A rental firm hires out robot torsos to laboratories and factories. Customers drive them from a distance with their own arms and hands, to handle everyday objects or to record training data. The firm needs a pair of humanoid arms with five-finger hands that bolts to its existing stand.

The units work full days, change hands every few weeks, get knocked, and travel in cases. The firm's technicians repair them with hand tools and want few kinds of spares. The arms must follow human movements in human proportions. Nothing may hang loose where straps or people catch it. If power fails or the stop is pressed, no arm may drop. Customers sometimes add a sensor and need somewhere on each forearm to tie its lead. Use is indoors, in dry rooms. This is a premium product: cost matters less than uptime.

Each wrist carries the firm's standard depth camera: 42 × 42 × 23 mm, 60 g, two M3 holes 20 mm apart, video and power over one coax. It must see the fingers and what they hold.

| Item | Target or limit |
|---|---|
| Volume | 100 pairs a year |
| Powered axes | 7 in each arm, plus five-finger hand |
| Payload | 1.5 kg in each hand, arm level, all day |
| Reach, shoulder centre to fingertips | at least 750 mm |
| Width, arms hanging | at most 600 mm |
| Mass of the pair | at most 25 kg |
| Speed of every arm axis | at least 80°/s |
| Elbow bend | at least 100° |
| Wrist | at least ±60° pitch and ±50° yaw |
| Supply | 48 V DC, 1200 W continuous |
| Power off | payload held at full reach |
| Changing a hand | at most 15 minutes |
| Stand | four M8 screws on 44 × 64 mm; supply cable rises in the middle |

**Design reasoning**

**1. Arm lengths and what they cost in torque**

The operator's own arm sets the proportions: 285 mm from shoulder to elbow, 268 to the wrist, 128 to the hand and 187 to the fingertips, 868 mm in all. The shoulder centres lie 390 mm apart.

The worst load is the arm held level with 1.5 kg in the palm. The palm's load point lies 95 mm into the hand:

- Shoulder: 1.5 × 9.81 × 0.776 m = 11.4 N·m. The links add about 23 by estimate, so about 34 N·m.
- Elbow: 1.5 × 9.81 × 0.491 = 7.2 N·m, about 14.8 with the links. The upper-arm roll sees the same when the elbow is bent square.
- Wrist: 1.5 × 9.81 × 0.223 = 3.3 N·m, about 4.3 with the hand.

Full working days mean that these are held at rated torque, not peak.

**2. Three joint sizes for fourteen axes**

Every axis is a hollow module: frameless motor, 100:1 strain-wave gear with a crossed-roller output bearing, brake, two encoders and its own driver board.

| Module | Axes | Motor × 100 × 0.7 | Gear rated | Usable | Needed |
|---|---|---|---|---|---|
| Large, 74 mm | shoulder, 2 per arm | 43 N·m | 52 | 43 | 34 |
| Medium, 70 mm | upper-arm roll, elbow, forearm roll | 21 N·m | 16 | 16 | 14.8 |
| Small, 50 mm | wrist, 2 per arm | 6.3 N·m | 7.7 | 6 | 4.3 |

One size throughout would simplify spares. But large modules everywhere add 0.27 kg of bought parts at each medium joint and 0.56 kg at each wrist joint, which raises the shoulder's load to about 42 of its 43 N·m. Medium ones everywhere give the shoulder 16 N·m against 34. Large and medium modules do share end bell and driver board.

**3. Arms that stay up without power**

A spring-applied brake sits on each motor shaft, where the gear multiplies it by 100: 60, 30 and 9 N·m at the outputs, against 34, 14.8 and 4.3. The stop button, in the supply cabinet, must cut both the 48 V rail and a separate line that alone feeds the brakes and enables the motor bridges, so no controller can hold a brake open.

**4. Forks at shoulder and elbow**

A single cheek on the gear's output would be simpler, but its one bearing then takes the whole tilting moment when the arm swings level. A fork adds a ball bearing on the far cheek. At the shoulder the two bearings stand 82 mm apart, so 34 N·m becomes 34/0.082 = 415 N on each. At the elbow the span is 59 mm and the force 14.8/0.059 = 250 N. The shoulder's second bearing slides on its axle and carries no thrust.

Slanted faces over the elbow let it fold to 120°, just short of contact.

**5. A wrist that does not stick out**

The small module is 75 mm long. Set beside the 54 mm wrist core, it would reach 27 + 75 = 102 mm from the arm's axis. Instead it lies across the forearm, 95 mm above the wrist, and drives it by a 12 mm toothed belt on two 32-tooth pulleys. The belt housing ends at 64.5 mm.

The pitch radius is 25.5 mm, so 15 N·m at peak pulls 590 N. The belt is set to 320 N a run; the slack run then keeps 320 − 295 = 25 N. An eccentric slides the module's steel carrier to tension it.

The price is an overhung wrist on one crossed-roller bearing, and a wrist fork that straddles the forearm's side arm. Beyond 20° of outward yaw the controller must reduce pitch.

**6. Hands that come off whole**

Finger motors in the forearm would lighten the hand, but tendons would then cross the wrist and have to be parted at every change. Each hand instead holds five self-locking screw actuators and a worm servo for the thumb's swing. It leaves with four M3 screws and one lead; a dowel lets it on one way only. The service lead plugs into the hand board, which is reached only with the hand off: a lead fixed in the collar would leave a stub standing 21 mm out, where straps catch.

A finger's actuator gives 100 N on a 5.6 mm lever, 0.56 N·m at the knuckle. Besides its screw, a rubber seal round the rod holds the digit at rest: by estimate it drags with 3 N, where the digit's own weight pulls with at most 1.5 N. A crossed link curls the fingertip along with the first segment. The thumb's swing slips in a tolerance ring at 1.2 N·m, so a knock turns the thumb and spares the worm.

**7. Cables through the joints**

Outside loops would catch on straps. The loom runs through each module's 8.4 mm bore: two power cores, a bus lead with the stop line, and a coax. Its cores lie loose so that they can wind as a joint turns. Each module has two tails with plugs, mostly joined where a cap, door or opening gives access, so one module can be exchanged alone.

**8. Structure and processes at 100 pairs a year**

- Shoulder core and fork, upper arm, elbow core and fork, forearm: A356, sand cast. Two hundred of each do not repay die-casting tools, and their hollow shapes waste too much as solid block. Walls are 3.5 mm, draft 1.2°, machining stock mostly 2 mm. The same castings serve left and right.
- Beam: 6061 tube, bored at both ends, on a milled foot.
- Wrist core, cheeks, finger and thumb bones, thumb swivel and tongue: milled 6061. Palm frames: milled 7075. Finger bases, finger tongues and thumb stays: laser-cut 7075. Finger and thumb links: laser-cut 304 stainless.
- Hubs, module housings and covers: turned 6061. Motor shafts and cable tubes: 42CrMo4, turned and ground. Belt carrier: 42CrMo4, milled.
- Covers and hand shells: PA12, powder printed and painted; no moulds, and spares on demand.
- Hatch, liner, camera bracket: laser-cut 5052.
- Grip pads: cut NBR sheet. Thumb pads: moulded NBR.
- Bought: gears, motors, brakes, bearings, seals, belts, actuators, servos, connectors and cameras.

**9. Order of assembly**

1. Build and test each module on the bench.
2. Dowel and screw the beam to its foot; fit the inlet, mount rings, shoulder-pitch modules and hubs.
3. Build each shoulder aside: roll module into the fork, fork over the core, second large module in through the rear cheek, then the drive disc. Join the loom, coil its loop into the neck and seat the shoulder.
4. Add upper arm, elbow core and elbow module, then the elbow fork with its roll module; its hub and axle go in through the cheeks.
5. Add forearm, belt module, wrist bearing and wrist core. Tension the belt, lay in the loom and close the oval cover.
6. Add the wrist cheeks, camera and hand.

For service, the shoulder's rear cap, the upper arm's door, the drive-side elbow cap and the oval cover open onto plugs. Those in the shoulder's neck are reached only with the shoulder drawn off its hub, and those at the top of the forearm only with the belt module out.

**10. Check against the brief**

| Target | Verdict |
|---|---|
| 100 a year | met: no process above needs more volume |
| 7 axes, five fingers | met |
| 1.5 kg, level | to be tested: by estimate the elbow keeps only 8% (14.8 of 16 N·m), and a pinch does not hold the full load; the motors' heat over a full day is to be worked out |
| Reach 750 mm | met, 868 mm |
| Width 600 mm | met, 2 × (195 + 64.5) = 519 mm over the belt housings |
| Mass 25 kg | met by estimate, at about 20.7 kg. That is above the 18 kg specified for the design; to be weighed |
| 80°/s | met by rating: 96°/s at the medium joints, 120°/s elsewhere |
| Elbow 100° | met, 120° |
| Wrist ±60° and ±50° | each met alone (±70°, ±60°); missed together: pitch is held to 42° at 45° of outward yaw. Question to the buyer, before the forearm's casting pattern is made: is that enough to follow an operator's wrist? If not, the wrist fork and the forearm's side arm need new shapes |
| 48 V, 1200 W | to be tested: with every axis at rated torque and full speed the estimate is 2 × 12 A × 48 V = 1150 W, only 4% below the limit. If all axes start at peak torque, an arm can draw 31 A for 0.1 s, which the cabinet must ride through |
| Held without power | met by calculation for an arm at rest; stopping from full speed is to be tested |
| Hand change 15 min | to be tested |
| Stand | met: four M8 threads on 44 × 64 mm, inlet in the middle |
| Camera sees fingers | to be tested: straight fingertips lie about 33° off its axis. If its field is narrower than 66°, the bracket's 23° tilt must change |
| Tie point on forearm | met |
| Nothing loose to catch | missed at the wrist fork: about 40 mm of the hand's lead and 70 mm of the camera's coax lie in the open. A cover for both is not in the model yet |
| Knocks, travel in cases | not shown: braked joints slip under a hard knock, but blows to gears, castings and camera need a sum, and a packed pair a drop test |
| Hand tools, few spares | three module sizes for 14 axes; changing each with hand tools and a bearing puller is to be tried |
| Cost | not costed |

Other weak spots:

- A pinch is weaker than the arm. At 10 N from the thumb against two fingers, and an assumed friction of 0.5 on both sides, it holds 10 N, about 1 kg. The full payload needs wrapped fingers: by the same sum four at 6 N each hold 24 N, against 14.7. Question to the buyer: must a pinch hold 1.5 kg too? Then thumb and fingers need stronger actuators.
- The modules' cable notches are open, so the arms suit dry rooms only.
- The loom's life in twist is to be tested.
- Both arms hang on the beam's open middle. The opening stops 12 mm above the beam's axis, which leaves 142 mm of the 5 mm wall standing. At the shoulder's peak, 107 N·m of twist gives 3 × 107000/(142 × 5²) = 90 MPa of shear, and 107 N·m of bending about 19 MPa: together √(19² + 3 × 90²) = 157 MPa by estimate, against 240 at yield. Cut 26 mm deeper, the beam would be about 65 g lighter but reach 260 MPa; a thicker wall would run into the plugs that lie there. Yield does not settle its life: 6061-T6 endures only about 97 MPa of long alternating load, less at holes. The life under repeated peaks must be worked out before release; if it is short, the opening must be shallower. To be tested.

New shapes for the wrist fork and the forearm's side arm are not in the model: it still has those that limit pitch.

design.py (build123d, millimetres) builds the pieces and their assembly, and ends with product, the parts list, where each made piece names the folder of its shop programs. Part 1 of 5:

FILE: design.py
"""Dual seven-axis humanoid arm with five-finger hands."""

import math
from bisect import bisect
from collections import defaultdict
from dataclasses import dataclass
from functools import cache
from itertools import accumulate, pairwise

from build123d import *


# ---------------------------------------------------------------- skeleton
HALF_SPAN = 195
UPPER_ARM = 285
FOREARM = 268
WRIST_TO_HAND = 128
HAND_LEN = 187
SHOULDER_Z = UPPER_ARM + FOREARM + WRIST_TO_HAND + HAND_LEN
J1_FACE = 131  # output face, from the middle of the beam
J2_FACE = 42  # behind the shoulder centre
J3_SEAM, J3_GAP = 133, 0.8
J4_FACE = 31.5  # beside the elbow centre
J5_SEAM, J5_GAP = 115, 2
J6_FACE = 46  # beside the forearm's axis
J7_FACE = 43  # behind the wrist centre
PILOT = 2  # depth to which an output ring enters the next link
J3_FACE, J5_FACE = -J3_SEAM - J3_GAP - PILOT, -J5_SEAM - J5_GAP - PILOT

# ---------------------------------------------------------------- shop standards
PITCH = {2: 0.4, 2.5: 0.45, 3: 0.5, 4: 0.7, 5: 0.8, 8: 1.25}  # ISO 261 coarse
CLEAR = {2: 2.4, 2.5: 2.9, 3: 3.4, 4: 4.5, 5: 5.5}  # ISO 273 medium
HEAD = {2: 3.8, 2.5: 4.5, 3: 5.5, 4: 7, 5: 8.5}  # ISO 4762
KEY = {2: 1.5, 2.5: 2, 3: 2.5, 4: 3, 5: 4}
SUNK_HEAD = {2: 4.4, 3: 6.72, 4: 8.96}  # the heads' cones: ISO 7046 M2, ISO 10642 M3 and M4
SUNK_BELOW = 0.1  # an M2 head lies this far under the face
TAPPING, TAPPING_PILOT = 2.2, 1.7
EDGE = 0.3  # broken edge of turned pieces
LEAD = 0.5  # lead-in of milled seats
SLIP = 0.04  # comes off a spigot that slides or is bonded in its seat
PRESS, JOURNAL = 0.012, 0.006  # come off the seat of a ball bearing (M7) and onto its journal (k5)
GLUE_GAP = 0.2  # on each side of a metal piece that a printed shell is bonded over
SQUEEZE = 1.03  # a grommet is this much larger than its hole
DOWEL_PLAY = 0.02  # a dowel is pressed into one piece (m6 in H7) and slides into the other
END_PLAY = 0.1  # left to a shaft between its bearings, and to a circlip
SNAP_DEPTH, SNAP_CATCH, SNAP_BARB, SNAP_GROOVE = 4.4, 2.05, 0.6, 2.5  # arms and barbs of a cap
SNAP_CUT, SNAP_RAMP, PRY_NOTCH = 0.8, 32, (4, 1)  # gap between two arms; degrees of the ramp that lets go; wide, deep
ELBOW_SNAP, WRIST_SNAP = (29, 1.3), (22, 1)  # length of a pair of arms, and their thickness
WALL = 3.5  # cast wall
DRAFT = 1.2  # degrees
STOCK = 2  # left on a casting for machining


# ---------------------------------------------------------------- joint modules
@dataclass(frozen=True)
class Module:
    """A hollow strain-wave joint. Its output face is z = 0 and its body lies below."""

    name: str
    gear_d: float
    gear_len: float
    spline_d: float
    cup_z: float  # floor of the flexspline
    pilot_d: float
    gear_screw_len: float
    mount_pcd: float
    mount_m: float
    mount_n: int
    mount_len: float
    seat_dowel: tuple  # diameter, length
    out_d: float
    out_pcd: float
    out_m: float
    out_n: int
    out_dowel: tuple
    out_dowel_r: float
    body_d: float
    stator_d: float
    stator_len: float
    winding: float  # end turns on each side of the stack
    rotor_d: float
    nest: float  # how far the front bearing reaches into the gear
    lead_r: float  # radius at which the leads reach the board
    brake_d: float
    brake_len: float
    brake_pcd: float
    bell_face: float  # seat of the brake, from the back of the rear bearing
    cover_room: float
    pads: tuple  # radii at which the loom arrives on the board, and leaves it
    spacer: float = 0  # between output bearing and circular spline, round a long cup
    out_play: float = 0  # of the dowel in the output ring, where it is pressed into the next link instead

    gear_z = property(lambda s: -s.gear_len)
    race_z = property(lambda s: (s.ring_z - OUT_PROUD) / 2 - 0.7)
    ring_z = property(lambda s: s.gear_z + SPLINE_LEN + s.spacer + 0.5 if s.nest else s.cup_z)
    seat_z = property(lambda s: s.gear_z - FLANGE)
    wall_z = property(lambda s: s.gear_z + s.nest - SHAFT_BEARING[2])
    seal_z = property(lambda s: s.wall_z - SHAFT_SEAL[2])
    wave_z = property(lambda s: s.gear_z + s.nest + 1.5)
    nose_z = property(lambda s: s.wave_z + WAVE_SEAT)
    floor_z = property(lambda s: s.wall_z + 1 if s.nest else s.seal_z)
    stator_z = property(lambda s: s.floor_z - 0.5)
    stator_end = property(lambda s: s.stator_z - s.stator_len)
    brake_z = property(lambda s: s.stator_end - 0.5)
    bell_z = property(lambda s: s.brake_z - s.brake_len)
    bearing_z = property(lambda s: s.bell_z - s.bell_face)
    housing_z = property(lambda s: s.bell_z - BELL_SPIGOT)
    board_z = property(lambda s: s.bearing_z - BOARD_OFFSET)
    cover_h = property(lambda s: s.cover_room + COVER_LID)
    tie_pcd = property(lambda s: (s.body_d + s.stator_d) / 2)
    tie_len = property(lambda s: 14 if s.nest else 16)
    board_d = property(lambda s: s.body_d - 3)
    mount_holes = property(lambda s: circle_of(s.mount_pcd, s.mount_n, 180 / s.mount_n))
    seat_pin = property(lambda s: circle_of(s.mount_pcd, 1, 360 / s.mount_n))
    out_holes = property(lambda s: circle_of(s.out_pcd, s.out_n, 180 / s.out_n))
    out_pin = property(lambda s: [(s.out_dowel_r, 0)])
    gear_holes = property(lambda s: circle_of(s.mount_pcd, 2))
    tie_holes = property(lambda s: circle_of(s.tie_pcd, 3, 60))
    brake_holes = property(lambda s: circle_of(s.brake_pcd, 3, 60))
    lead_holes = property(lambda s: circle_of(2 * s.lead_r, 3)[1:])
    gear_screw_z = property(lambda s: s.seat_z + EDGE + s.gear_screw_len)
    mount_head_z = property(lambda s: s.seat_z - MOUNT_THREAD + s.mount_len)


WIDE = dict(body_d=58, stator_d=50, winding=4, nest=2.5, lead_r=22.6, brake_d=42, brake_len=8, brake_pcd=35, bell_face=1, seat_dowel=(3, 10), out_dowel=(4, 8), out_dowel_r=19, pads=(21, 12))
LARGE = Module("Large", gear_d=74, gear_len=35, spacer=7, spline_d=51, cup_z=-7.5, pilot_d=59, gear_screw_len=25, mount_pcd=68, mount_m=3, mount_n=8, mount_len=30,
               out_d=58, out_pcd=48, out_m=4, out_n=8, stator_len=29, rotor_d=33, cover_room=5.8, **WIDE)
MEDIUM = Module("Medium", gear_d=70, gear_len=23, spline_d=43, cup_z=-7.5, pilot_d=53, gear_screw_len=20, mount_pcd=64, mount_m=3, mount_n=6, mount_len=25,
                out_d=54, out_pcd=38, out_m=3, out_n=6, stator_len=16, rotor_d=30, cover_room=4.8, out_play=DOWEL_PLAY, **WIDE)
SMALL = Module("Small", gear_d=50, gear_len=23, spline_d=36, cup_z=-12, pilot_d=40, gear_screw_len=20, mount_pcd=45.5, mount_m=2, mount_n=4, mount_len=25, seat_dowel=(2, 10),
               out_d=38, out_pcd=30, out_m=2.5, out_n=6, out_dowel=(3, 8), out_dowel_r=15, body_d=41.5, stator_d=33, stator_len=15, winding=2.5, rotor_d=21, nest=0, lead_r=15.6,
               brake_d=30, brake_len=10, brake_pcd=27, bell_face=4, cover_room=5.8, pads=(14, 8.8))
RATIO = 100
FLANGE = 3.5
OUT_PROUD = 4  # the output ring stands before the bearing's outer ring
OUT_THREAD, OUT_DOWEL_DEPTH, SEAT_DOWEL_PROUD = 7, 4, 3.5
DIAMOND_LAND, DIAMOND_W = 0.6, 2.2  # a diamond pin's lands, and its width toward the spigot: pin and spigot then take up 0.06 of their distance
MOUNT_THREAD = 6
SPLINE_LEN, CUP_WALL = 8, 0.5
CUP_BOSS = (32, 18, 3)  # of the long cup, which is 29 long with it: outside, bore, height
RUNNING = 0.05  # radial gap drawn in bought bearings and gears
SHAFT_BEARING, REAR_BEARING, TUBE_BEARING = (15, 24, 5), (17, 23, 4), (10, 15, 4)  # 6802, 6703, 6700, all sealed, with C3 clearance for their press fits
SHAFT_SEAL, TUBE_SEAL, SEAL_LIP = (17, 25, 3), (10, 14, 3), 0.3  # they keep the gear's grease from motor, brake and encoders
BEARING_SEAT, BEARING_BOSS, BEARING_LIP, SEAL_BOSS = SHAFT_BEARING[1] - PRESS, 28, 22, 29
BELL_BOSS, BELL_LIP, BELL_SPIGOT, BELL_RIM = 27, 21.5, 1.5, 3.5
SHAFT_COLLAR, SHAFT_SHOULDER, SHAFT_BORE = 17, 18.5, 11
SHAFT_HOLLOW, SHAFT_WEB = 13.8, 3.5  # behind the front bearing the shaft is bored out for lightness
BRAKE_HUB, BRAKE_FLATS, BRAKE_PLAY = 21, 19, 0.1  # the disc slides on two flats of the shaft
BRAKE_PLATE, BRAKE_DISC, BRAKE_GAP, BRAKE_THREAD = 1.2, 1.5, 0.1, 3.8
WAVE_BORE, WAVE_PRESS, WAVE_SEAT = 14, 0.03, 3.5  # H6/s6, ground: it carries five times the largest motor's peak torque
TUBE_D, TUBE_BORE, TUBE_HEAD, TUBE_HEAD_LEN = 10, 8.4, 15, 4
FLOATING = 0.014  # comes off a journal on which a ball bearing slides (g6)
ENCODER_D, ENCODER_SPLIT, ENCODER_LEN, ENCODER_TRACKS = 29, 21, 3, (13, 8.75)  # the tracks' radii: motor, output
BOARD_OFFSET, BOARD_T, BOARD_HOLE = 5.6, 1.2, 9
BOARD_GROMMET = (8, 10.2, 0.5)  # bore, flanges across and thick
EYELET_D, EYELET_LEN = 12, 3.5  # passes a plug; a slit grommet then lines it
LEAD_HOLE, LEAD_BORE = 4, 3.3  # hole in the end bell, and bore of its grommet
COVER_SPIGOT, COVER_NIP, COVER_LID, COVER_WALL = 1.1, 0.25, 1.4, 1.2  # the cover stays the nip off the end bell, and so clamps any board
COVER_NOTCH, LUG_R, POCKET_R = 8, 3.3, 2.1
TIE_M, TIE_HEAD_Z = 2, -3.6
SHOULDER_IDLER = (25, 37, 7)  # 6805
ELBOW_IDLER = (45, 58, 7)  # 6809
IDLER_FLOAT = 0.3  # the shoulder's idler slides on its axle, and carries no thrust
CIRCLIPS = {15: (14.3, 1, 2.2, 1.5), 45: (42.5, 1.75, 4.7, 3.9)}  # DIN 471: groove, thickness, width, land
PULLER_WAY = 8

# ---------------------------------------------------------------- beam
BEAM_D, BEAM_BORE, BEAM_END = 80, 70, 127
SADDLE_TOP, SADDLE_FLOOR, SADDLE_Z, SADDLE_R, SADDLE_LIP_R = 53, 37, 12, 24, 9  # the wall left standing bears the shoulder's peak torques at 157 MPa
RING_LEN, RING_SCREWS, RING_SCREW_X = 12, 16, 89.5
RING_X = J1_FACE + LARGE.seat_z
VENT_X, VENT_M, VENT_PITCH, VENT_AF, VENT_H, VENT_THREAD = 114, 10, 1, 18, 12.5, 2.8
FOOT_L, FOOT_W, FOOT_Z, FOOT_TOP, FOOT_R = 66, 86, -45, -16, 6
FOOT_SCREWS, FOOT_SPOT_Z = (44, 26), -34
FOOT_DOWEL, FOOT_DOWEL_LEN, FOOT_DOWELS = 5, 10, [(-22, 0), (22, 0)]  # they take the arms' torque
FOOT_SLOT = 1  # the second dowel's hole in the beam is so much longer than wide
FOOT_POCKET, FOOT_POCKET_Y, FOOT_POCKET_Z = (28, 14), 26, -41  # for lightness, under the beam
STAND_HOLES, STAND_M, STAND_THREAD = (44, 64), 8, 12
INLET_M, INLET_PITCH, INLET_D, INLET_H, INLET_Z = 25, 1, 28, 19.5, -40.5
INLET_BORE, INLET_DEPTH, INLET_LATCH, INLET_FLATS = 19, 15, (21, 4, 3), 25  # for the plug's barrel; groove for its latches: across, from the mouth, wide
INLET_CONTACTS = [(2.5, (12, 4, 45)), (3.5, (12, 2, 0)), (0.9, (5, 6, 30))]  # power, coax, signal: diameter, (circle, count, start)

# ---------------------------------------------------------------- shoulder
# rows: z, x from, x to, half width in y, fullness (2 is an ellipse)
SHOULDER_ROWS = [(-J3_SEAM - 6, -48.5, 48.5, 48.5, 2), (-105, -48.5, 48.5, 48.5, 2), (-80, -48.5, 48.5, 51, 2.1), (-62, -49.5, 49.5, 55, 2.4),
                 (-45, -53, 53, 59.5, 2.9), (-25, -61, 61, 63.5, 3), (-3, -65, 65, 65, 2.8)]
SHOULDER_DOME = 80
SHOULDER_GAP, SHOULDER_FLOOR, SHOULDER_CORNER, SHOULDER_RIM = 76, 50, 33, 43
SHOULDER_STOCK = 2.8  # the inner cheeks and the bed are milled
SHOULDER_CAST_GAP, SHOULDER_CAST_RIM = SHOULDER_GAP - 2 * SHOULDER_STOCK, SHOULDER_RIM - SHOULDER_STOCK
SHOULDER_RECESS_D, SHOULDER_RECESS_Y = 72, 48.5  # the module's cover and its loom reach into the hollow front cheek, up to the idler's boss
SHOULDER_SLOT = (26, 32)  # cable way through the core's end
ROLL_ROOM_Z = -80  # the fork is a plain tube below it
SHOULDER_CORE_D, SHOULDER_CORE_LEN, SHOULDER_BED_D = 86, 74, 91
NECK_D, NECK_WAIST, NECK_BORE, NECK_RING = 73, 64, 65, 11
NECK_FACE = HALF_SPAN - J1_FACE + PILOT
# At J2's peak the outer screws take 410 N each, against 530 N of friction; two dowels in the hub's face take J1's torque, at 150 MPa.
NECK_SCREWS, NECK_M = 16, 4
NECK_DOWEL, NECK_DOWEL_PCD, NECK_DOWEL_DEPTH, NECK_LUG = (4, 10), 57, 5, (10, 8)  # its lug in the neck: across, deep
NECK_HEADS_D, NECK_HEADS_H = 58, 3  # cored room for the heads of the hub's screws
DISC_D, DISC_PILOT, DISC_PCD, DISC_SCREWS, DISC_STEP, DISC_T, DISC_THREAD = 90, 75, 83, 8, 1.5, 4.5, 6
SHOULDER_WAY, SHOULDER_WAY_W = [(39, -61), (52.5, -57), (55, -38), (44, -38), (44, -50)], 16
REAR_CAP_Y, REAR_CAP_POSTS, REAR_CAP_WALL = 50, 68, 1.8
HUB_LEN, HUB_BORE, HUB_HEAD_Z, HUB_THREAD = 9, 30, 6.5, 7.2
MOUNT_T = 7.5  # flange that a module is screwed to
LINK_DOWEL, LINK_DOWEL_DEPTH = (3, 8), 4.5  # clocks a hub or neck to its link

# ---------------------------------------------------------------- upper arm and elbow
UPPER_D, UPPER_END_D, UPPER_END, UPPER_BEVEL = 97, 93, 44, 5
UPPER_TOP = UPPER_ARM - J3_SEAM - J3_GAP
SCOOP = ((-47, 86), (-24, 59), (3, UPPER_END))  # slanted faces over the elbow: y, z
HUB_T = 8  # plate that is screwed to an output ring
ELBOW_CORE_D, ELBOW_CORE_LEN = 76, 62
ELBOW_NECK_D, ELBOW_NECK_Z, ELBOW_NECK_TOP, ELBOW_NECK_FLARE, ELBOW_NECK_BLEND = 46, 57, 66, 15, 10
ELBOW_NECK_PCD, ELBOW_NECK_SCREWS, ELBOW_NECK_BORE, ELBOW_NECK_T = 35, 6, 22, 7
ELBOW_PIN_PCD, ELBOW_PIN_ANGLE = 40, 12
ELBOW_MOUTH_D = 55
ELBOW_NECK_HOLE, ELBOW_HEADS_D, ELBOW_HEADS_H, ELBOW_WINDOW_X = 26, 41, 7, 23  # the screws' seat is faced through the hole; the neck opens into the gear's seat
BUNG, BUNG_T, BUNG_PEG = (46, 42), 1.8, 2.4  # a plate with six pegs shuts the driver's holes under the barrel
ELBOW_WAY_X, ELBOW_WAY_Z = 22, (25, 31)  # cable way past the module's cover
HUB_HOLE, HUB_BACK_D = 28, 45
DOOR_W, DOOR_Z, DOOR_Y, DOOR_PAD_Y = 30, (103, 128), 43.8, 39  # behind the upper arm: a ratchet reaches the roll joint's screws
DOOR_WINDOW, DOOR_PITCH, DOOR_HEAD_Y = (22, 28), 42, 47.3
ACCESS_D = 7  # passes an M3 head and its driver
ELBOW_ROWS = [(-J5_SEAM - 6, -46, 46, 46, 2), (-90, -46, 46, 46, 2), (-71, -47, 47, 46, 2.15), (-52, -49.5, 49.5, 46, 2.7),
              (-33, -53, 53, 46, 3.6), (-10, -55.5, 55.5, 46, 5), (15, -56, 56, 46, 5.5), (50, -56, 56, 46, 5.5)]
ELBOW_W, ELBOW_GAP, ELBOW_FLOOR, ELBOW_CORNER, ELBOW_RIM = 103, 65, 50, 15, 35.5  # the gap is milled
ELBOW_BEVEL = (12, 30)  # round the gap: rise, run
ELBOW_IDLER_X = 34
ELBOW_CAP_D, ELBOW_CAP_T, ELBOW_RECESS_D, ELBOW_LEDGE = 68, 2, 64, 40
ELBOW_WAY, ELBOW_WAY_W = (36.5, 46.5), 16  # cored; the largest plug has 2.4 a side in it
ELBOW_HUB_D, ELBOW_HUB_PCD, ELBOW_HUB_SCREWS, ELBOW_HUB_FLANGE = 48, 55, 6, 4

# ---------------------------------------------------------------- forearm, measured from the wrist centre
FORE_D, FORE_END, FORE_FILLET = 92, 65, 8
FORE_TOP = FOREARM - J5_SEAM - J5_GAP
BELT_CENTRES = 95  # 350-5MGT on two 32-tooth pulleys
CARRIER_D, CARRIER_T, CARRIER_END, CARRIER_TRAVEL = 54, 4.6, 40, 0.7  # it slides to tension the belt
CARRIER_PCD, CARRIER_ANGLES, CARRIER_THREAD, WASHER_T = 64, (153, 171, 189, 207), 6, 0.5
CARRIER_DOWEL, WRIST_DOWEL = (2, 6), (3, 16)
ECCENTRIC_D, ECCENTRIC_T, ECCENTRIC_THROW, ECCENTRIC_AF, ECCENTRIC_H = 10, 4, 1, 7, 6.6  # it pushes the carrier up
PULLEY_TEETH, BELT_PITCH, BELT_W, BELT_BACK, BELT_TOOTH, PITCH_LINE = 32, 5, 12, 1.9, 2, 0.57
PULLEY_D = PULLEY_TEETH * BELT_PITCH / math.pi - 2 * PITCH_LINE
PULLEY_LEN, PULLEY_FLANGE_D, PULLEY_FLANGE, PULLEY_WEB, PULLEY_BORE, PULLEY_RECESS = 13.5, 53, 1, 3, 22, 40
PULLEY_SPIGOT = 42  # of the inner flange, which the pulley's screws clamp
GROOVE_D, GROOVE_FLARE, TOOTH_R = 3.1, 8, 0.5
FORE_ROWS = [(z, -FORE_D / 2, x, FORE_D / 2, 2, 0) for z, x in ((55, 71), (92, 71), (103, 68.5), (113, 62.5), (123, 54), (133, 48.3), (144, 46), (FORE_TOP + 6, 46))]
OVAL_W, OVAL_CAST, OVAL_IN, OVAL_FLOOR, OVAL_OUT, OVAL_ROOM = 63, 32.5, 34, 40, 54, 56.4
OVAL_COVER_X, OVAL_COVER_WALL, OVAL_BEVEL = 64.5, 1.8, 3
OVAL_CHANNEL = (15.4, 0.6)  # takes the walls of the loom guide
GUIDE_TOP = OVAL_COVER_X - OVAL_COVER_WALL + OVAL_CHANNEL[1]
GUIDE_WAY, GUIDE_FLOOR, GUIDE_W, GUIDE_END = (7.6, 1.9), 1, 14.8, 6  # its channel, wide and deep, keeps the cores side by side
GUIDE_POCKET, GUIDE_LEGS, GUIDE_LEG_D, GUIDE_HEAD_X = (11.8, 36, 10.2), [(-11.5, 41.5), (11.5, 41.5)], 7, 56  # seat of the plugs: wide, long, deep
OVAL_POSTS = [(y, z) for y in (-12, 12) for z in (33, 50)]
LINER_T, LINER_W, LINER_R = 1, 52, 8
LINER_SLOTS, LINER_SLOT = [(-4.5, 41.5), (4.5, 41.5)], (6, 2)
WRIST_BEARING = (22, 38, 54)  # bore, inner ring, outer ring: the small gear's output bearing, sold alone
WRIST_BEARING_PCD, WRIST_BEARING_SCREWS, WRIST_BEARING_STEP = 47, 6, 1.5
HATCH_D, HATCH_HOLE, HATCH_SUNK, HATCH_T, HATCH_PCD = 58, 48, 2.3, 1, 52.5
ANCHOR = (16, 33, 9)  # wide, high, proud
ANCHOR_Z, ANCHOR_ANGLE = 126, 42

# ---------------------------------------------------------------- wrist
WRIST_CORE_D, WRIST_CORE_LEN, WRIST_CORE_END, WRIST_CORE_THREAD = 54, 83, 4, 7
WRIST_BLOCK, WRIST_SPIGOT_D, WRIST_WAY, WRIST_BLEND = (31, 40, 38), 36, 17, 9  # reach, width, height
CHEEK_Y, CHEEK_T, CHEEK_R, CHEEK_W, CHEEK_END, CHEEK_FOOT, CHEEK_BEVEL = 42, 6, 23, 34, 92, 9, 8
CHEEK_FOOT_W, CHEEK_TAPER = 31, (-70, -80)  # it narrows to its foot, inside the shell's rounded corners: from z, to z
CHEEK_STEP = (20, 2)  # from y, depth: room under the foot for the shell's floor
CHEEK_WINDOW = (9, -28, -62)  # from x, from z, to z
CHEEK_SLOT, CHEEK_SLOT_W = (-77, -71), 10
CHEEK_HOLES = [(-4, -33), (3, -37), (-3, -47), (3, -56)]
CHEEK_SCREWS = [(-11, -69), (11, -69)]
SHELL_ROWS = [(-CHEEK_END - 3, -20.5, 20.5, 40, 4), (-90, -21, 21, 50, 4), (-81, -21.5, 21.5, 57, 4), (-67, -22, 22, 61, 4), (-45, -22.5, 22.5, 62.5, 4.5),
              (-20, -25, 25, 62.5, 6), (-2, -26, 26, 61, 7)]
SHELL_Y, SHELL_FACE, SHELL_R, SHELL_FLOOR, SHELL_WALL, SHELL_PLAY = 44, 62.7, 26.5, 80, 1.8, 0.3
WRIST_CAP_D, WRIST_CAP_T, WRIST_CAP_HOLE = 43, 1.5, 39
WRIST_BOARD, WRIST_BOARD_Y, WRIST_BOARD_Z = (33, 38), 53.8, -45
GAP_PAD = (8, 20, 5)  # squeezed by 0.4, it leads the converter's 2.3 W into the cheek at 5 K/W
INSERT_D, INSERT_LEN = 3, 3  # heat-set, M2
WRIST_BOARD_HOLES = [(-12.5, -15), (-12.5, 15)]
WRIST_BOARD_POSTS = [(x, z + WRIST_BOARD_Z) for x, z in WRIST_BOARD_HOLES]
BRACKET_T, BRACKET_W, BRACKET_BEND_X, BRACKET_END, BRACKET_ARM, BRACKET_CORNER = 2, 30, -25, 16, 38, 5
CAMERA, CAMERA_TILT, CAMERA_AT, CAMERA_HOLES = (42, 42, 23), 23, 27, 20
CAMERA_SLOT_Z, CAMERA_VENT_Z, CAMERA_VENTS, CAMERA_VENT_PITCH, CAMERA_SEAM_Z = -6.5, -12, 9, 2.6, -20
COAX_PLUG = (3.5, 4, 6)  # across, in its socket, proud
# The loom's three plugs pass each cable way in turn, and lie in two layers when joined: (wide, thick, long with the socket), place across the loom, layer
COUPLERS = {"Power": ((10.2, 5.2, 20), 0, 2.3), "Bus": ((5.7, 4, 12), -2.7, -2.9), "Video": ((4, 4, 16), 2.7, -2.9)}
COUPLER_WALL, COUPLER_NOSE = 0.7, 0.3  # the socket's wall; the part of the length that enters it
TOOL_NECK_D, TOOL_D, TOOL_T, TOOL_Z, TOOL_PILOT, TOOL_BORE, TOOL_PCD = 38, 61, 3, 103, 20, 15, 29
COLLAR_D, COLLAR_BORE, COLLAR_SPIGOT, COLLAR_LEDGE, COLLAR_WELL, COLLAR_FLOOR, COLLAR_SCREWS = 50, 44, 8, 7, 34, 3, 4
COLLAR_LEN = WRIST_TO_HAND - TOOL_Z - TOOL_T
COLLAR_BAND = (48, 4.5)  # its lower end is stepped: diameter, height
HAND_KEY, HAND_KEY_PROUD, HAND_KEY_PLAY = (2, 5), 1, 0.2  # a dowel in the tool flange lets the hand on one way only
HAND_BOARD_PCD = 39
HAND_SOCKETS = [(14.5, 8.2), (7.5, 8.2), (0.5, 8.2), (0.5, -8.2), (7.5, -8.2), (14.5, -8.2)]

# ---------------------------------------------------------------- hand: +x is its back, the thumb is at -y
PALM_ROWS = [(-112, -13, 13, 41, 4), (-85, -16.5, 16, 41.5, 4), (-50, -18, 17.5, 40.5, 3.8), (-22, -18.5, 18.5, 38.5, 3.4), (-9, -19, 19.5, 34.5, 3), (2, -20, 20, 25, 2.4)]
PALM_WALL, PALM_SPLIT, PALM_END = 1.8, -9, -82
PALM_T, PALM_X = 3, -10
PALM_THICK_X, PALM_THICK_Z, PALM_GROOVE = -8.5, -68, 6.4  # the frame is thicker down to here, with grooves for the finger bases
PALM_RIB_X, PALM_RIB_Y, PALM_RIB_Z, PALM_FILLET = 4, (19.2, 22.5), -35, 3.2  # a rib ties its neck to its flange
PALM_SCREWS = [(8, -26), (-1, -74)]  # y, z
FLUTE_R, FLUTE_ENDS = 6, ((12.9, -108), (16.4, -78))  # valleys between the knuckles: x and z of their floor at both ends
HAND_SCREWS = [(x, y) for x in (-3, 8) for y in (-11, 11)]
HAND_WAY, HAND_WAY_D = (8, 0), 8
KNUCKLE_X = -2
FINGERS = {"index": (-29, -106, -6), "middle": (-9.5, -109, -1.5), "ring": (10, -106, 3.5), "little": (28.5, -98, 8)}  # y, z, splay
PIN, PIN_PLAY, KNURL, KNURL_LEN = 2, 0.05, 2.04, 1.6
PHALANX, PHALANX_GAP, PHALANX_CHEEK, PHALANX_R = 34, 6.2, 1.9, 5.5
PLATE_T, LINK_T, LINK_W, EYE_R = 4, 1.5, 2.6, 2.3
PLATE_Y, LINK_GAP = -1, 0.2
LINK_PIN, TIP_PIN, ROD_PIN = (-3.8, 3.2), (3.8, 3.2), (5.6, 5)
BASE_SCREWS, BASE_BACK, BASE_SPINE = (13, 48), PALM_X - KNUCKLE_X, -1.5
ACTUATOR_LEN, ACTUATOR_D, ACTUATOR_STROKE, CLEVIS_LEN, CLEVIS_W, CASE_END, ROD_D = 53, 10, 10, 8, 7, 43, 3.5
ROD_SEAL = (6, 1, 3)  # its groove in the case: diameter, from and to above the case's end
TAIL_PIN = (ROD_PIN[0], ROD_PIN[1] + ACTUATOR_LEN)
PHALANX_ROWS = [(-PHALANX - 6, -8, 8.8, 7.3, 3.2), (-20, -9, 9.5, 8, 3.2), (-2, -9, 10, 8.3, 3.2)]
TIP_ROWS = [(-39, -26, -16, 5.3, 2.4), (-32, -21, -9, 6, 2.5), (-23.5, -14.5, -1, 6.6, 2.6), (-15, -10.5, 3.5, 7.2, 2.8), (-7, -8.5, 6, 7.2, 3)]
LITTLE_TIP_ROWS = [(-33, -21, -11, 5.3, 2.4), (-27, -17.5, -5, 6.2, 2.5), (-21, -13.5, -0.5, 6.7, 2.6), (-14, -10.5, 3.5, 7, 2.8), (-7, -8.5, 6, 7, 3)]
TIP_DOME, TANG_R = 5, 2.5
THUMB_AT, THUMB_YAW, THUMB_PIVOT, THUMB_LEAN, THUMB_LEN = (-3, -26), 14, (29, -26), 27, 62
THUMB_T, THUMB_GAP, THUMB_CHEEK, THUMB_R = 10, 12.2, 1.9, 7
THUMB_TAIL, THUMB_LINK_PIN, THUMB_TIP_PIN, THUMB_ROD_LEAN, THUMB_ROD_OUT = (11, 0), (-5, 1.5), (4.5, 2.5), 13.5, 2
TANGS = {TIP_PIN: (-3.5, -16), THUMB_TIP_PIN: (-3.5, -14)}  # end of a finger's tongue, and of the thumb's
THUMB_ROWS = [(-THUMB_LEN + 3, -11, 10.3, 9.7, 4), (-44, -11, 12.5, 9.9, 4), (-22, -12, 18, 10.1, 4), (0, -12, 20, 10.2, 4)]
THUMB_TIP_ROWS = [(-21, -18.5, -3.2, 7.8, 2.8), (-14.5, -15.5, 2.8, 8.8, 3), (-7.5, -12.5, 7, 9.2, 3)]
SERVO, SERVO_SHAFT, SERVO_SHAFT_LEN = (10, 48, 12), 6, 8
# A tolerance ring drives the swivel. It slips at 1.2 N m (21 N across the pad, 28 MPa in the shaft), so a knock swings the thumb aside and spares the worm; it is pushed back by hand.
CLUTCH_D, CLUTCH_LEN, CLUTCH_PRESS, CLUTCH_STRIP, CLUTCH_WAVES = 7, 7, 0.04, 0.15, 8
SWIVEL_Z = (-15.5, -29.5)
THUMB_DOWEL, THUMB_BUSH = (4, 10), (4.04, 5.5, 4)  # the swivel's lower pivot; bore, outside and length of its bush
STAY_T, STAY_W, STAY_Z, STAY_THREAD, STAY_SCREWS = 4, 10, -33.8, 4.5, (-5, 2, 14)  # it holds that bush on the palm frame; y of its screws
THUMB_NOTCH_Y, THUMB_WINDOW_Y = -8.5, -6.5  # room in palm frame and palm cover for the thumb's swing across the palm
BOOT_R, BOOT_WALL, BOOT_Z, BOOT_SECTOR = 12.5, 2.7, (-2, -37), (-38, 147)
BOOT_SIZE, BOOT_RIB, BOOT_RIBS, BOOT_SPAN, BOOT_LEAN = (33, 26.6), 1.6, 3, (8, 25), 24
BOOT_WAY, BOOT_HEM, BOOT_HEM_Z = 11.6, 1, (-25, -31)  # half width of the thumb's room; thickness and place of the hem in which its walls end
PAD, PAD_T = (13, 7), 1.2
PADS = {"finger": (-20.1, -32.4, 36), "little": (-16.4, -27.2, 32), "thumb": (-9, -16.7, -50)}  # their seats: x, z, lean
THUMB_FLAT, THUMB_PEG, PEG_PLAY = (-13.5, -25, -82), (8, 6, 5), 0.1  # the face that meets the fingers' pads; the peg in the pad: root, end, height

# Planes whose normal is the named axis, with their x pointing up or along x, or the way that a second word in the name says.
EAST = Plane((0, 0, 0), x_dir=(0, 0, 1), z_dir=(1, 0, 0))
WEST = Plane((0, 0, 0), x_dir=(0, 0, 1), z_dir=(-1, 0, 0))
REAR = Plane((0, 0, 0), x_dir=(1, 0, 0), z_dir=(0, 1, 0))
FRONT = Plane.XZ
DOWN = Plane((0, 0, 0), x_dir=(1, 0, 0), z_dir=(0, 0, -1))
DOWN_REAR = Plane((0, 0, 0), x_dir=(0, 1, 0), z_dir=(0, 0, -1))
REAR_WEST = Plane((0, 0, 0), x_dir=(-1, 0, 0), z_dir=(0, 1, 0))
CENTRE = [(0, 0)]


# ================================================================ features
def circle_of(pcd, count, start=0):
    return [(pcd / 2 * math.cos(a), pcd / 2 * math.sin(a)) for a in (math.radians(start + 360 * k / count) for k in range(count))]


def corners_of(length, width):
    return [(x * length / 2, y * width / 2) for x, y in ((1, 1), (-1, 1), (-1, -1), (1, -1))]


def radial(radius, z, count, start=0):
    """Planes round the z axis that look outward."""
    return [Plane((radius * x, radius * y, z), x_dir=(0, 0, 1), z_dir=(x, y, 0)) for x, y in circle_of(2, count, start)]


def broken(points, edge):
    """A half section with its square outside corners chamfered."""
    points = [Vector(*p) for k, p in enumerate(points) if p != points[k - 1]]
    sense = sum(a.cross(b).Z for a, b in zip(points, points[1:] + points[:1]))
    out = []
    for a, p, b in zip(points[-1:] + points, points, points[1:] + points[:1]):
        u, v = a - p, b - p
        outside = v.cross(u).Z * sense > 0 and abs(u.dot(v)) < 1e-6 and p.X > 0 and min(u.length, v.length) > 2.3 * edge > 0
        out += [p + u.normalized() * edge, p + v.normalized() * edge] if outside else [p]
    return [(p.X, p.Y) for p in out]


def polygon(points, on=Plane.XY, rounds=()):
    """A sketch through points; rounds: (radius, numbers of the corners)."""
    with BuildSketch(on) as sketch:
        with BuildLine():
            Polyline(*points, close=True)
        make_face()
        for radius, numbers in rounds:
            fillet([sketch.vertices().sort_by_distance((*points[k], 0))[0] for k in numbers], radius)
    return sketch.sketch


def lever(eyes, on):
    """A sketch that wraps circles (x, y, radius), given anticlockwise."""
    ways = []
    for (x0, y0, r0), (x1, y1, r1) in zip(eyes, eyes[1:] + eyes[:1]):
        ways.append(math.atan2(y1 - y0, x1 - x0) - math.acos((r0 - r1) / math.hypot(x1 - x0, y1 - y0)))
    rim = lambda eye, a: (eye[0] + eye[2] * math.cos(a), eye[1] + eye[2] * math.sin(a))
    with BuildSketch(on) as sketch:
        with BuildLine():
            for k, eye in enumerate(eyes):
                sweep = (ways[k] - ways[k - 1]) % math.tau
                ThreePointArc(rim(eye, ways[k - 1]), rim(eye, ways[k] - sweep / 2), rim(eye, ways[k]))
                Line(rim(eye, ways[k]), rim(eyes[(k + 1) % len(eyes)], ways[k]))
        make_face()
    return sketch.sketch


def turn(section, on=Plane.XY, edge=0, mode=Mode.ADD):
    """Revolves a half section of (diameter, z) about the plane's normal."""
    sketch = polygon(broken([(d / 2, z) for d, z in section], edge), Plane(on.origin, x_dir=on.x_dir, z_dir=-on.y_dir))
    revolve(sketch, Axis(on.origin, on.z_dir), mode=mode)


def ring(outer, inner, z0, z1):
    return [(inner, z0), (outer, z0), (outer, z1), (inner, z1)]


def slab(sketch, on, z0, z1, mode=Mode.ADD):
    """Extrudes a sketch that lies on the plane between two heights."""
    extrude(sketch.moved(Location(on.z_dir * z0)), z1 - z0, dir=on.z_dir, mode=mode)


def block(x0, x1, y0, y1, z0, z1, mode=Mode.ADD):
    with Locations(((x0 + x1) / 2, (y0 + y1) / 2, (z0 + z1) / 2)):
        Box(abs(x1 - x0), abs(y1 - y0), abs(z1 - z0), mode=mode)


def boss(d, z0, z1, on=Plane.XY, at=CENTRE, mode=Mode.ADD):
    with Locations(*(plane.location * Pos(x, y, (z0 + z1) / 2) for plane in (on if isinstance(on, list) else [on]) for x, y in at)):
        Cylinder(d / 2, abs(z1 - z0), mode=mode)


def bore(d, z0, z1, on=Plane.XY, at=CENTRE):
    boss(d, z0, z1, on, at, Mode.SUBTRACT)


def seat(d, mouth, floor, on=Plane.XY, past=1):
    """A bore with a lead-in at its mouth."""
    turn([(0, floor), (d, floor), (d, mouth - LEAD), (d + 2 * (LEAD + past), mouth + past), (0, mouth + past)], on, mode=Mode.SUBTRACT)


def tapped(m, mouth, depth, on=Plane.XY, at=CENTRE):
    """A blind thread below the mouth, with its tap drill three pitches deeper."""
    bore(round(m - PITCH[m], 2), mouth, mouth - depth - 3 * PITCH[m], on, at)
    bore(m, mouth, mouth - depth, on, at)


def snap_groove(hole, floor, on):
    """The groove in which a cap's barbs catch; the cap lies on the floor."""
    bore(hole + 2 * SNAP_BARB + 0.4, floor - SNAP_CATCH, floor - SNAP_CATCH - SNAP_GROOVE, on)


def circlip_groove(d, z, on):
    """The groove for a circlip that begins at z, beside a bearing."""
    root, thickness, *_ = CIRCLIPS[d]
    turn(ring(d + 2, root, z, z + thickness + END_PLAY), on, mode=Mode.SUBTRACT)


def circlip_room(d):
    return CIRCLIPS[d][1] + CIRCLIPS[d][3]


def countersink(m):
    return round(SUNK_HEAD[m] + 2 * SUNK_BELOW * (m == 2), 2)


def countersunk(planes, depth, m=3):
    """Holes for ISO 7046 M2, or ISO 10642 M3 or M4."""
    with Locations(*(plane.offset(0.5) for plane in planes)):
        CounterSinkHole(CLEAR[m] / 2, countersink(m) / 2 + 0.5, depth + 0.5, 90)


def dowel_hole(d, mouth, depth, on=Plane.XY, at=CENTRE):
    """A blind reamed hole below the mouth, with its drill 1 deeper."""
    bore(round(d - 0.2, 1), mouth, mouth - depth - 1, on, at)
    bore(d, mouth, mouth - depth, on, at)


# ================================================================ sculpted bodies
def section(z, x0, x1, half, power, mid):
    """A closed curve from x0 to x1, widest at mid."""
    turns = [k * math.pi / 400 for k in range(401)]
    full = lambda v: abs(v) ** (2 / power) if abs(v) > 1e-9 else 0
    fine = [Vector(mid + ((x1 if math.cos(t) > 0 else x0) - mid) * full(math.cos(t)), half * full(math.sin(t)), z) for t in turns]
    run = [0, *accumulate((b - a).length for a, b in zip(fine, fine[1:]))]
    spots = [(bisect(run, s := run[-1] * (k + 0.5) / 16) - 1, s) for k in range(16)]
    side = [fine[i] + (fine[i + 1] - fine[i]) * ((s - run[i]) / (run[i + 1] - run[i])) for i, s in spots]
    points = side + [Vector(p.X, -p.Y, z) for p in side[::-1]]
    return Wire([Edge.make_spline(points, periodic=True, parameters=list(range(33)))])


def dome(row, height, drift=0):
    """Rows that close a body over the given height, drifting in x."""
    z, x0, x1, half, power = row
    mid = (x0 + x1) / 2
    rises = [(f, math.sqrt(1 - f * f)) for f in (0.97, 0.9, 0.8, 0.65, 0.5, 0.35, 0.2)]
    return [(z + height * h, mid + drift * h + (x0 - mid) * f, mid + drift * h + (x1 - mid) * f, half * f, power) for f, h in rises]


def body(rows, wall=0, count=20):
    """A smooth solid through rows, lofted at even steps; with a wall, the room inside it."""
    rows = sorted((r[0], r[1] + wall, r[2] - wall, r[3] - wall, r[4], r[5] if len(r) > 5 else (r[1] + r[2]) / 2) for r in rows)
    steps = [math.hypot(b[0] - a[0], max(abs(v - u) for u, v in zip(a[1:4], b[1:4]))) for a, b in zip(rows, rows[1:])]
    rates = [[(v - u) / h for u, v in zip(a, b)] for a, b, h in zip(rows, rows[1:], steps)]
    slopes = [rates[0], *([2 * p * q / (p + q) if p * q > 0 else 0 for p, q in zip(a, b)] for a, b in zip(rates, rates[1:])), rates[-1]]
    sections = []
    for i in range(count):
        s, k = i * sum(steps) / (count - 1), 0
        while k < len(steps) - 1 and s > steps[k]:
            s, k = s - steps[k], k + 1
        t, h = s / steps[k], steps[k]
        sections.append(section(*((1 + 2 * t) * (1 - t) ** 2 * a + t * (1 - t) ** 2 * h * p + t * t * (3 - 2 * t) * b + t * t * (t - 1) * h * q
                                  for a, b, p, q in zip(rows[k], rows[k + 1], slopes[k], slopes[k + 1]))))
    return Solid.make_loft(sections)


def arch(radius, depth, on):
    """A sketch: a half circle about the origin, on straight sides that run down to depth."""
    with BuildSketch(on) as sketch:
        with BuildLine():
            Polyline((-radius, 0), (-radius, -depth), (radius, -depth), (radius, 0))
            ThreePointArc((radius, 0), (0, radius), (-radius, 0))
        make_face()
    return sketch.sketch


def notch(width, floor, corner, on):
    """A sketch: a U that opens upward."""
    return polygon([(-width / 2, 100), (-width / 2, -floor), (width / 2, -floor), (width / 2, 100)], on, [(corner, (1, 2))])


def drafted_notch(width, floor, corner, on):
    """The same U as a solid, narrowest in the mould's parting."""
    grown = 70 * math.tan(math.radians(DRAFT))
    with BuildPart() as part:
        loft([notch(width + 2 * g, floor + g, corner + g, on.offset(at)) for at, g in ((-70, grown), (0, 0.05), (70, grown))], ruled=True)
    return part.part


def stadium(width, z0, z1, on=Plane.YZ):
    return lever([(0, z0, width / 2), (0, z1, width / 2)], on)


@cache
def yoke(gap, floor, corner, rim, rise, run):
    """An oversize fork with its cheeks at +y and -y and its gap bevelled all round: it gives a sculpted link its cheeks."""
    with BuildPart() as part:
        slab(arch(rim + rise, 150, FRONT), FRONT, -90, 90)
        slab(notch(gap, floor, corner, Plane.YZ), Plane.YZ, -90, 90, Mode.SUBTRACT)
        cheek = part.faces().sort_by_distance((0, gap / 2, 0))[0]
        chamfer(cheek.edges().sort_by(Axis.Z)[-1], rise, run, reference=cheek)
    return part.part


# ================================================================ standard parts
@cache
def make_cap_screw(m, length):
    with BuildPart() as part:
        turn([(0, -length), (0.76 * m, -length), (m, 0.12 * m - length), (m, 0), (HEAD[m], 0), (HEAD[m], m), (0, m)])
        with BuildSketch(Plane.XY.offset(m)):
            RegularPolygon(KEY[m] / 2, 6, major_radius=False)
        extrude(amount=-0.55 * m, mode=Mode.SUBTRACT)
    return part.part


@cache
def make_sunk_screw(length, m=3):
    with BuildPart() as part:
        turn([(0, -length), (m - 0.6, -length), (m, 0.3 - length), (m, (m - SUNK_HEAD[m]) / 2), (SUNK_HEAD[m], 0), (0, 0)])
        with BuildSketch():
            RegularPolygon((m + 1) / 4, 6, major_radius=False)
        extrude(amount=-0.43 * m, mode=Mode.SUBTRACT)
    return part.part


@cache
def make_small_sunk_screw(length):
    """Its head is 1.2 high: the cone ends in a short cylinder."""
    with BuildPart() as part:
        turn([(0, -length), (1.5, -length), (2, 0.25 - length), (2, (2 - SUNK_HEAD[2]) / 2), (HEAD[2], (HEAD[2] - SUNK_HEAD[2]) / 2), (HEAD[2], 0), (0, 0)])
        for x, y in ((0.9, 0.25), (0.25, 0.9)):
            block(-x, x, -y, y, 0, -0.7, Mode.SUBTRACT)
    return part.part


@cache
def make_tapping_screw(length):
    with BuildPart() as part:
        turn([(0, -length), (0.4, -length), (TAPPING, 1.76 - length), (TAPPING, 0), (4.2, 0), (4.2, 1.06), (2.8, 1.83), (0, 1.83)])
    return part.part


@cache
def make_pin(length, at_end=False):
    start = length - 0.25 - KNURL_LEN if at_end else (length - KNURL_LEN) / 2
    with BuildPart() as part:
        turn(ring(PIN, 0, 0, length), edge=0.2)
        boss(KNURL, start, start + KNURL_LEN)  # the knurl is drawn smooth
    return part.part


@cache
def make_ring(outer, inner, length, edge=0):
    """A washer, insert, dowel or plain grommet."""
    with BuildPart() as part:
        turn(ring(outer, inner, 0, length), edge=edge)
    return part.part


def make_dowel(d, length):
    return make_ring(d, 0, length, d / 10)


@cache
def make_diamond_pin(d, length):
    """Its head bears on two lands only, at +y and -y: it clocks the gear, and leaves the centring to the spigot."""
    flank = [(DIAMOND_LAND / 2, -d), (DIAMOND_LAND / 2, -d / 2), (DIAMOND_W / 2, 0), (DIAMOND_LAND / 2, d / 2), (DIAMOND_LAND / 2, d), (d, d), (d, -d)]
    with BuildPart() as part:
        turn(ring(d, 0, 0, length), edge=d / 10)
        for side in (-1, 1):
            slab(polygon([(side * x, side * y) for x, y in flank]), Plane.XY, SEAT_DOWEL_PROUD + FLANGE, length, Mode.SUBTRACT)
    return part.part


@cache
def make_lip_seal(size):
    """Its lip is drawn into the shaft, on which it presses."""
    d, big, width = size
    with BuildPart() as part:
        turn([(d + 1, 0), (big + 0.1, 0), (big + 0.1, width), (big - 1.5, width), (d + 1, width - 0.5), (d - SEAL_LIP, width - 0.8), (d - SEAL_LIP, width - 1.4)])
    return part.part


@cache
def make_insert():
    with BuildPart() as part:
        turn(ring(INSERT_D, 2, -INSERT_LEN, 0))
    return part.part

@cache
def make_circlip(d):
    root, thickness, width, _ = CIRCLIPS[d]
    with BuildPart() as part:
        turn(ring(root + 2 * width, root, END_PLAY, END_PLAY + thickness))  # even width, without eyes
        block(0, d, -1, 1, 0, 2 * thickness, Mode.SUBTRACT)
    return part.part


@cache
def make_bearing_ring(size, outer):
    # One ring of a thin ball bearing; the outer one includes the balls and seals
    d, big, width = size
    race = d + 0.32 * (big - d)
    with BuildPart() as part:
        turn(ring(big, race + 2 * RUNNING, 0, width) if outer else ring(race, d, 0, width), edge=EDGE)
    return part.part


# ================================================================ joint modules: bought gear, motor, brake and encoders
def raceway(d, z):
    """The vee of a crossed-roller bearing, going down."""
    return [(d, z + 1.2), (d + 2.4, z), (d, z - 1.2)]


@cache
def make_output_ring(s):
    """Inner ring of the crossed-roller output bearing; a long flexspline lies in its skirt."""
    ledge = -PILOT - TUBE_HEAD_LEN - 0.5
    skirt = [(s.spline_d + 1, s.ring_z), (s.spline_d + 1, s.cup_z)] if s.nest else []
    with BuildPart() as part:
        turn([(TUBE_HEAD, 0), (s.out_d, 0), *raceway(s.out_d, s.race_z), (s.out_d, s.ring_z), *skirt, (TUBE_D + 0.6, s.cup_z), (TUBE_D + 0.6, ledge), (TUBE_HEAD, ledge)], edge=EDGE)
        if s.spacer:
            turn(ring(*CUP_BOSS[:2], s.cup_z, s.cup_z + CUP_BOSS[2]), mode=Mode.SUBTRACT)
        bore(s.out_m, 0, -OUT_THREAD, at=s.out_holes)
        bore(s.out_dowel[0] + s.out_play, 0, -OUT_DOWEL_DEPTH, at=s.out_pin)
    return part.part


def gear_holes(s):
    bore(CLEAR[s.mount_m], 0, s.gear_z - FLANGE, at=s.mount_holes)


@cache
def make_bearing_case(s):
    """Outer ring of the crossed-roller output bearing."""
    back, d = s.gear_z + SPLINE_LEN + s.spacer, s.out_d + 2 * RUNNING
    with BuildPart() as part:
        turn([(s.gear_d, back), (s.gear_d, -OUT_PROUD), (s.out_d + 2.4, -OUT_PROUD), (s.out_d + 2.4, -OUT_PROUD - 1.2), (d, -OUT_PROUD - 1.2),
              *raceway(d, s.race_z), (d, back)], edge=EDGE)
        gear_holes(s)
        bore(CLEAR[2], 0, back, at=s.gear_holes)
        bore(HEAD[s.mount_m] + 1, 0, s.mount_head_z, at=s.mount_holes)
        bore(HEAD[2] + 1, 0, s.gear_screw_z, at=s.gear_holes)
        bore(s.seat_dowel[0], -OUT_PROUD, -OUT_PROUD - OUT_DOWEL_DEPTH, at=s.seat_pin)
    return part.part


@cache
def make_gear_spacer(s):
    with BuildPart() as part:
        turn(ring(s.gear_d, s.out_d + 2, s.gear_z + SPLINE_LEN, s.gear_z + SPLINE_LEN + s.spacer), edge=EDGE)
        gear_holes(s)
        bore(CLEAR[2], 0, s.gear_z, at=s.gear_holes)
    return part.part


@cache
def make_output_seal(s):
    """Its lip is drawn into the output ring, on which it presses."""
    with BuildPart() as part:
        turn(ring(s.out_d + 2.4, s.out_d - 0.3, -OUT_PROUD - 1.2, -OUT_PROUD))
    return part.part


@cache
def make_circular_spline(s):
    with BuildPart() as part:
        turn([(s.pilot_d, s.gear_z), (s.gear_d, s.gear_z), (s.gear_d, s.gear_z + SPLINE_LEN), (s.spline_d + 2 * RUNNING, s.gear_z + SPLINE_LEN),
              (s.spline_d + 2 * RUNNING, s.gear_z + 1.2), (s.pilot_d, s.gear_z + 1.2)], edge=EDGE)
        gear_holes(s)
        bore(CLEAR[2], 0, s.gear_z, at=s.gear_holes)
        bore(s.seat_dowel[0] + DOWEL_PLAY, s.gear_z, s.gear_z + OUT_DOWEL_DEPTH, at=s.seat_pin)
    return part.part


@cache
def make_flexspline(s):
    floor, lip = s.cup_z, s.gear_z + 1.5
    with BuildPart() as part:
        turn([(TUBE_D + 0.6, floor), (s.spline_d, floor), (s.spline_d, lip), (s.spline_d - 2 * CUP_WALL, lip), (s.spline_d - 2 * CUP_WALL, floor - CUP_WALL),
              (SHAFT_COLLAR, floor - CUP_WALL), (SHAFT_COLLAR, floor - 1.5), (TUBE_D + 0.6, floor - 1.5)])
        if s.spacer:
            turn(ring(*CUP_BOSS[:2], floor, floor + CUP_BOSS[2]))
    return part.part


@cache
def make_wave_generator(s):
    """Its hub stands beyond the shaft and takes the cable tube's seal."""
    d, top, lip, web, hub = s.spline_d - 2 * (CUP_WALL + RUNNING), s.gear_z + SPLINE_LEN - 0.5, s.gear_z + 1.5, s.wave_z, s.nose_z + TUBE_SEAL[2] + EDGE
    rim = [(d, lip), (BEARING_BOSS + 1, lip), (BEARING_BOSS + 1, web)] if s.nest else [(d, web)]
    with BuildPart() as part:
        turn([(WAVE_BORE, web), (WAVE_BORE, hub), (SHAFT_SHOULDER, hub), (SHAFT_SHOULDER, top), (d, top), *rim], edge=EDGE)
    return part.part


@cache
def make_stator(s):
    top, end, coil, turns = s.stator_z, s.stator_end, (s.stator_d - 3, s.rotor_d + 2), s.winding
    with BuildPart() as part:
        turn([(coil[1], top), (coil[0], top), (coil[0], top - turns), (s.stator_d - SLIP, top - turns), (s.stator_d - SLIP, end + turns), (coil[0], end + turns),
              (coil[0], end), (coil[1], end), (coil[1], end + turns), (s.rotor_d + 0.6, end + turns), (s.rotor_d + 0.6, top - turns), (coil[1], top - turns)], edge=EDGE)
    return part.part


@cache
def make_rotor(s):
    with BuildPart() as part:
        turn(ring(s.rotor_d, SHAFT_COLLAR + SLIP, s.stator_end + s.winding, s.stator_z - s.winding), edge=EDGE)
    return part.part


@cache
def make_brake(s):
    """Magnet body, armature and end plate, with the slot in which the disc floats; z = 0 lies on the end bell."""
    high = s.brake_len - BRAKE_PLATE
    low, slot, hub, bore_d = high - BRAKE_DISC - 2 * BRAKE_GAP, s.brake_d - 2, BRAKE_HUB + 1, BELL_BOSS if s.nest else SHAFT_SHOULDER + 1
    with BuildPart() as part:
        turn([(bore_d, 0), (s.brake_d, 0), (s.brake_d, s.brake_len), (hub, s.brake_len), (hub, high), (slot, high), (slot, low), (hub, low), (hub, low - 1.5), (bore_d, low - 1.5)], edge=EDGE)
        bore(2, 0, BRAKE_THREAD, at=s.brake_holes)
    return part.part


@cache
def make_brake_disc(s):
    with BuildPart() as part:
        with BuildSketch() as hole:
            Circle((BRAKE_HUB + BRAKE_PLAY) / 2)
            Rectangle(s.brake_d, BRAKE_FLATS + BRAKE_PLAY, mode=Mode.INTERSECT)
        top = s.brake_len - BRAKE_PLATE - BRAKE_GAP
        boss(s.brake_d - 3, top - BRAKE_DISC, top)
        slab(hole.sketch, Plane.XY, 0, s.brake_len, Mode.SUBTRACT)
    return part.part


@cache
def make_motor_encoder():
    """Reflective code disc on the motor shaft; z = 0 is the back of the rear bearing."""
    d = REAR_BEARING[0] + SLIP
    with BuildPart() as part:
        turn([(d, 0), (SHAFT_SHOULDER + 0.3, 0), (SHAFT_SHOULDER + 0.3, -1.3), (ENCODER_D, -1.3), (ENCODER_D, -ENCODER_LEN), (ENCODER_SPLIT + 0.5, -ENCODER_LEN), (ENCODER_SPLIT + 0.5, -2), (d, -2)])
    return part.part


@cache
def make_output_encoder():
    """Reflective code disc on the cable tube, whose bearing it rests against."""
    d, hub = TUBE_D + SLIP, TUBE_D + 1.5
    with BuildPart() as part:
        turn([(d, 0), (hub, 0), (hub, -2.3), (ENCODER_SPLIT - 0.5, -2.3), (ENCODER_SPLIT - 0.5, -ENCODER_LEN), (d, -ENCODER_LEN)])
    return part.part


@cache
def make_board_grommet():
    hole, flange, t = BOARD_GROMMET
    d = BOARD_HOLE * SQUEEZE
    with BuildPart() as part:
        turn([(hole, -t), (flange, -t), (flange, 0), (d, 0), (d, BOARD_T), (flange, BOARD_T), (flange, BOARD_T + t), (hole, BOARD_T + t)], edge=EDGE)
    return part.part


# ================================================================ joint modules: made pieces
def housing_section(s):
    """As turned; the room for the end turns, round the seal's boss, is milled."""
    front, step = s.gear_z + s.nest + 1, s.stator_z - s.winding
    nose = [(BEARING_BOSS, front), (BEARING_BOSS, s.gear_z + 1)] if s.nest else []
    return [(BEARING_LIP, front), *nose, (s.pilot_d - SLIP, s.gear_z + 1), (s.pilot_d - SLIP, s.gear_z), (s.gear_d - SLIP, s.gear_z), (s.gear_d - SLIP, s.seat_z), (s.body_d - 0.1, s.seat_z),
            (s.body_d - 0.1, s.housing_z), (s.stator_d, s.housing_z), (s.stator_d, step), (s.stator_d - 2, step), (s.stator_d - 2, s.seal_z),
            (SHAFT_SEAL[1], s.seal_z), (SHAFT_SEAL[1], s.wall_z), (BEARING_SEAT, s.wall_z + LEAD), (BEARING_SEAT, front - 1), (BEARING_LIP, front - 1)]


@cache
def make_housing(s):
    with BuildPart() as part:
        turn(housing_section(s), edge=EDGE)
        if s.nest:
            turn(ring(s.stator_d - 2, SEAL_BOSS, s.seal_z, s.floor_z), mode=Mode.SUBTRACT)
        gear_holes(s)
        bore(2, s.gear_z, s.seat_z, at=s.gear_holes)
        bore(s.seat_dowel[0], s.gear_z, s.seat_z, at=s.seat_pin)
        tapped(TIE_M, -s.housing_z, 5, DOWN, s.tie_holes)
    return part.part


def shaft_rounds(s):
    """The ground seats of the wave generator, the front bearing, the seal and the rear bearing: diameter, from, to."""
    return [(WAVE_BORE + WAVE_PRESS, s.nose_z, s.wave_z), (SHAFT_BEARING[0] + JOURNAL, s.wave_z, s.wall_z), (SHAFT_COLLAR, s.wall_z, s.stator_end + s.winding),
            (REAR_BEARING[0] + JOURNAL, s.bearing_z + REAR_BEARING[2] + END_PLAY, s.bearing_z - 2)]


def hub_end(s):
    """Where the brake's hub ends on the shaft."""
    return s.brake_z - BRAKE_PLATE - BRAKE_DISC - 1


def shaft_section(s, stock=0):
    nose, front, middle, rear = ([(d + stock, z0), (d + stock, z1)] for d, z0, z1 in shaft_rounds(s))
    hub = [(BRAKE_HUB, middle[1][1]), (BRAKE_HUB, hub_end(s)), (SHAFT_SHOULDER, hub_end(s)), (SHAFT_SHOULDER, rear[0][1])]
    seat_d, floor = TUBE_BEARING[1] - PRESS - stock, s.bearing_z + TUBE_BEARING[2]
    pocket = [(seat_d, rear[1][1]), (seat_d, floor), (SHAFT_HOLLOW, floor), (SHAFT_HOLLOW, s.wall_z - SHAFT_WEB), (SHAFT_BORE, s.wall_z - SHAFT_WEB + (SHAFT_HOLLOW - SHAFT_BORE) / 2)]
    return [(SHAFT_BORE, s.nose_z), *nose, *front, *middle, *hub, *rear, *pocket]


@cache
def make_shaft(s):
    with BuildPart() as part:
        turn(shaft_section(s), edge=EDGE)
        for y in (-1, 1):
            block(-BRAKE_HUB, BRAKE_HUB, y * BRAKE_FLATS / 2, y * BRAKE_HUB, s.brake_z, hub_end(s), Mode.SUBTRACT)
    return part.part


def tube_section(s, stock=0):
    """Its stem is ground, for the lip seal and the bearing."""
    top, end, d = -PILOT - 0.5, s.bearing_z - ENCODER_LEN, TUBE_D - FLOATING + stock
    return [(TUBE_BORE, top), (TUBE_HEAD - SLIP, top), (TUBE_HEAD - SLIP, top - TUBE_HEAD_LEN), (d, top - TUBE_HEAD_LEN), (d, end), (TUBE_BORE, end)]


@cache
def make_cable_tube(s):
    with BuildPart() as part:
        turn(tube_section(s), edge=EDGE)
    return part.part
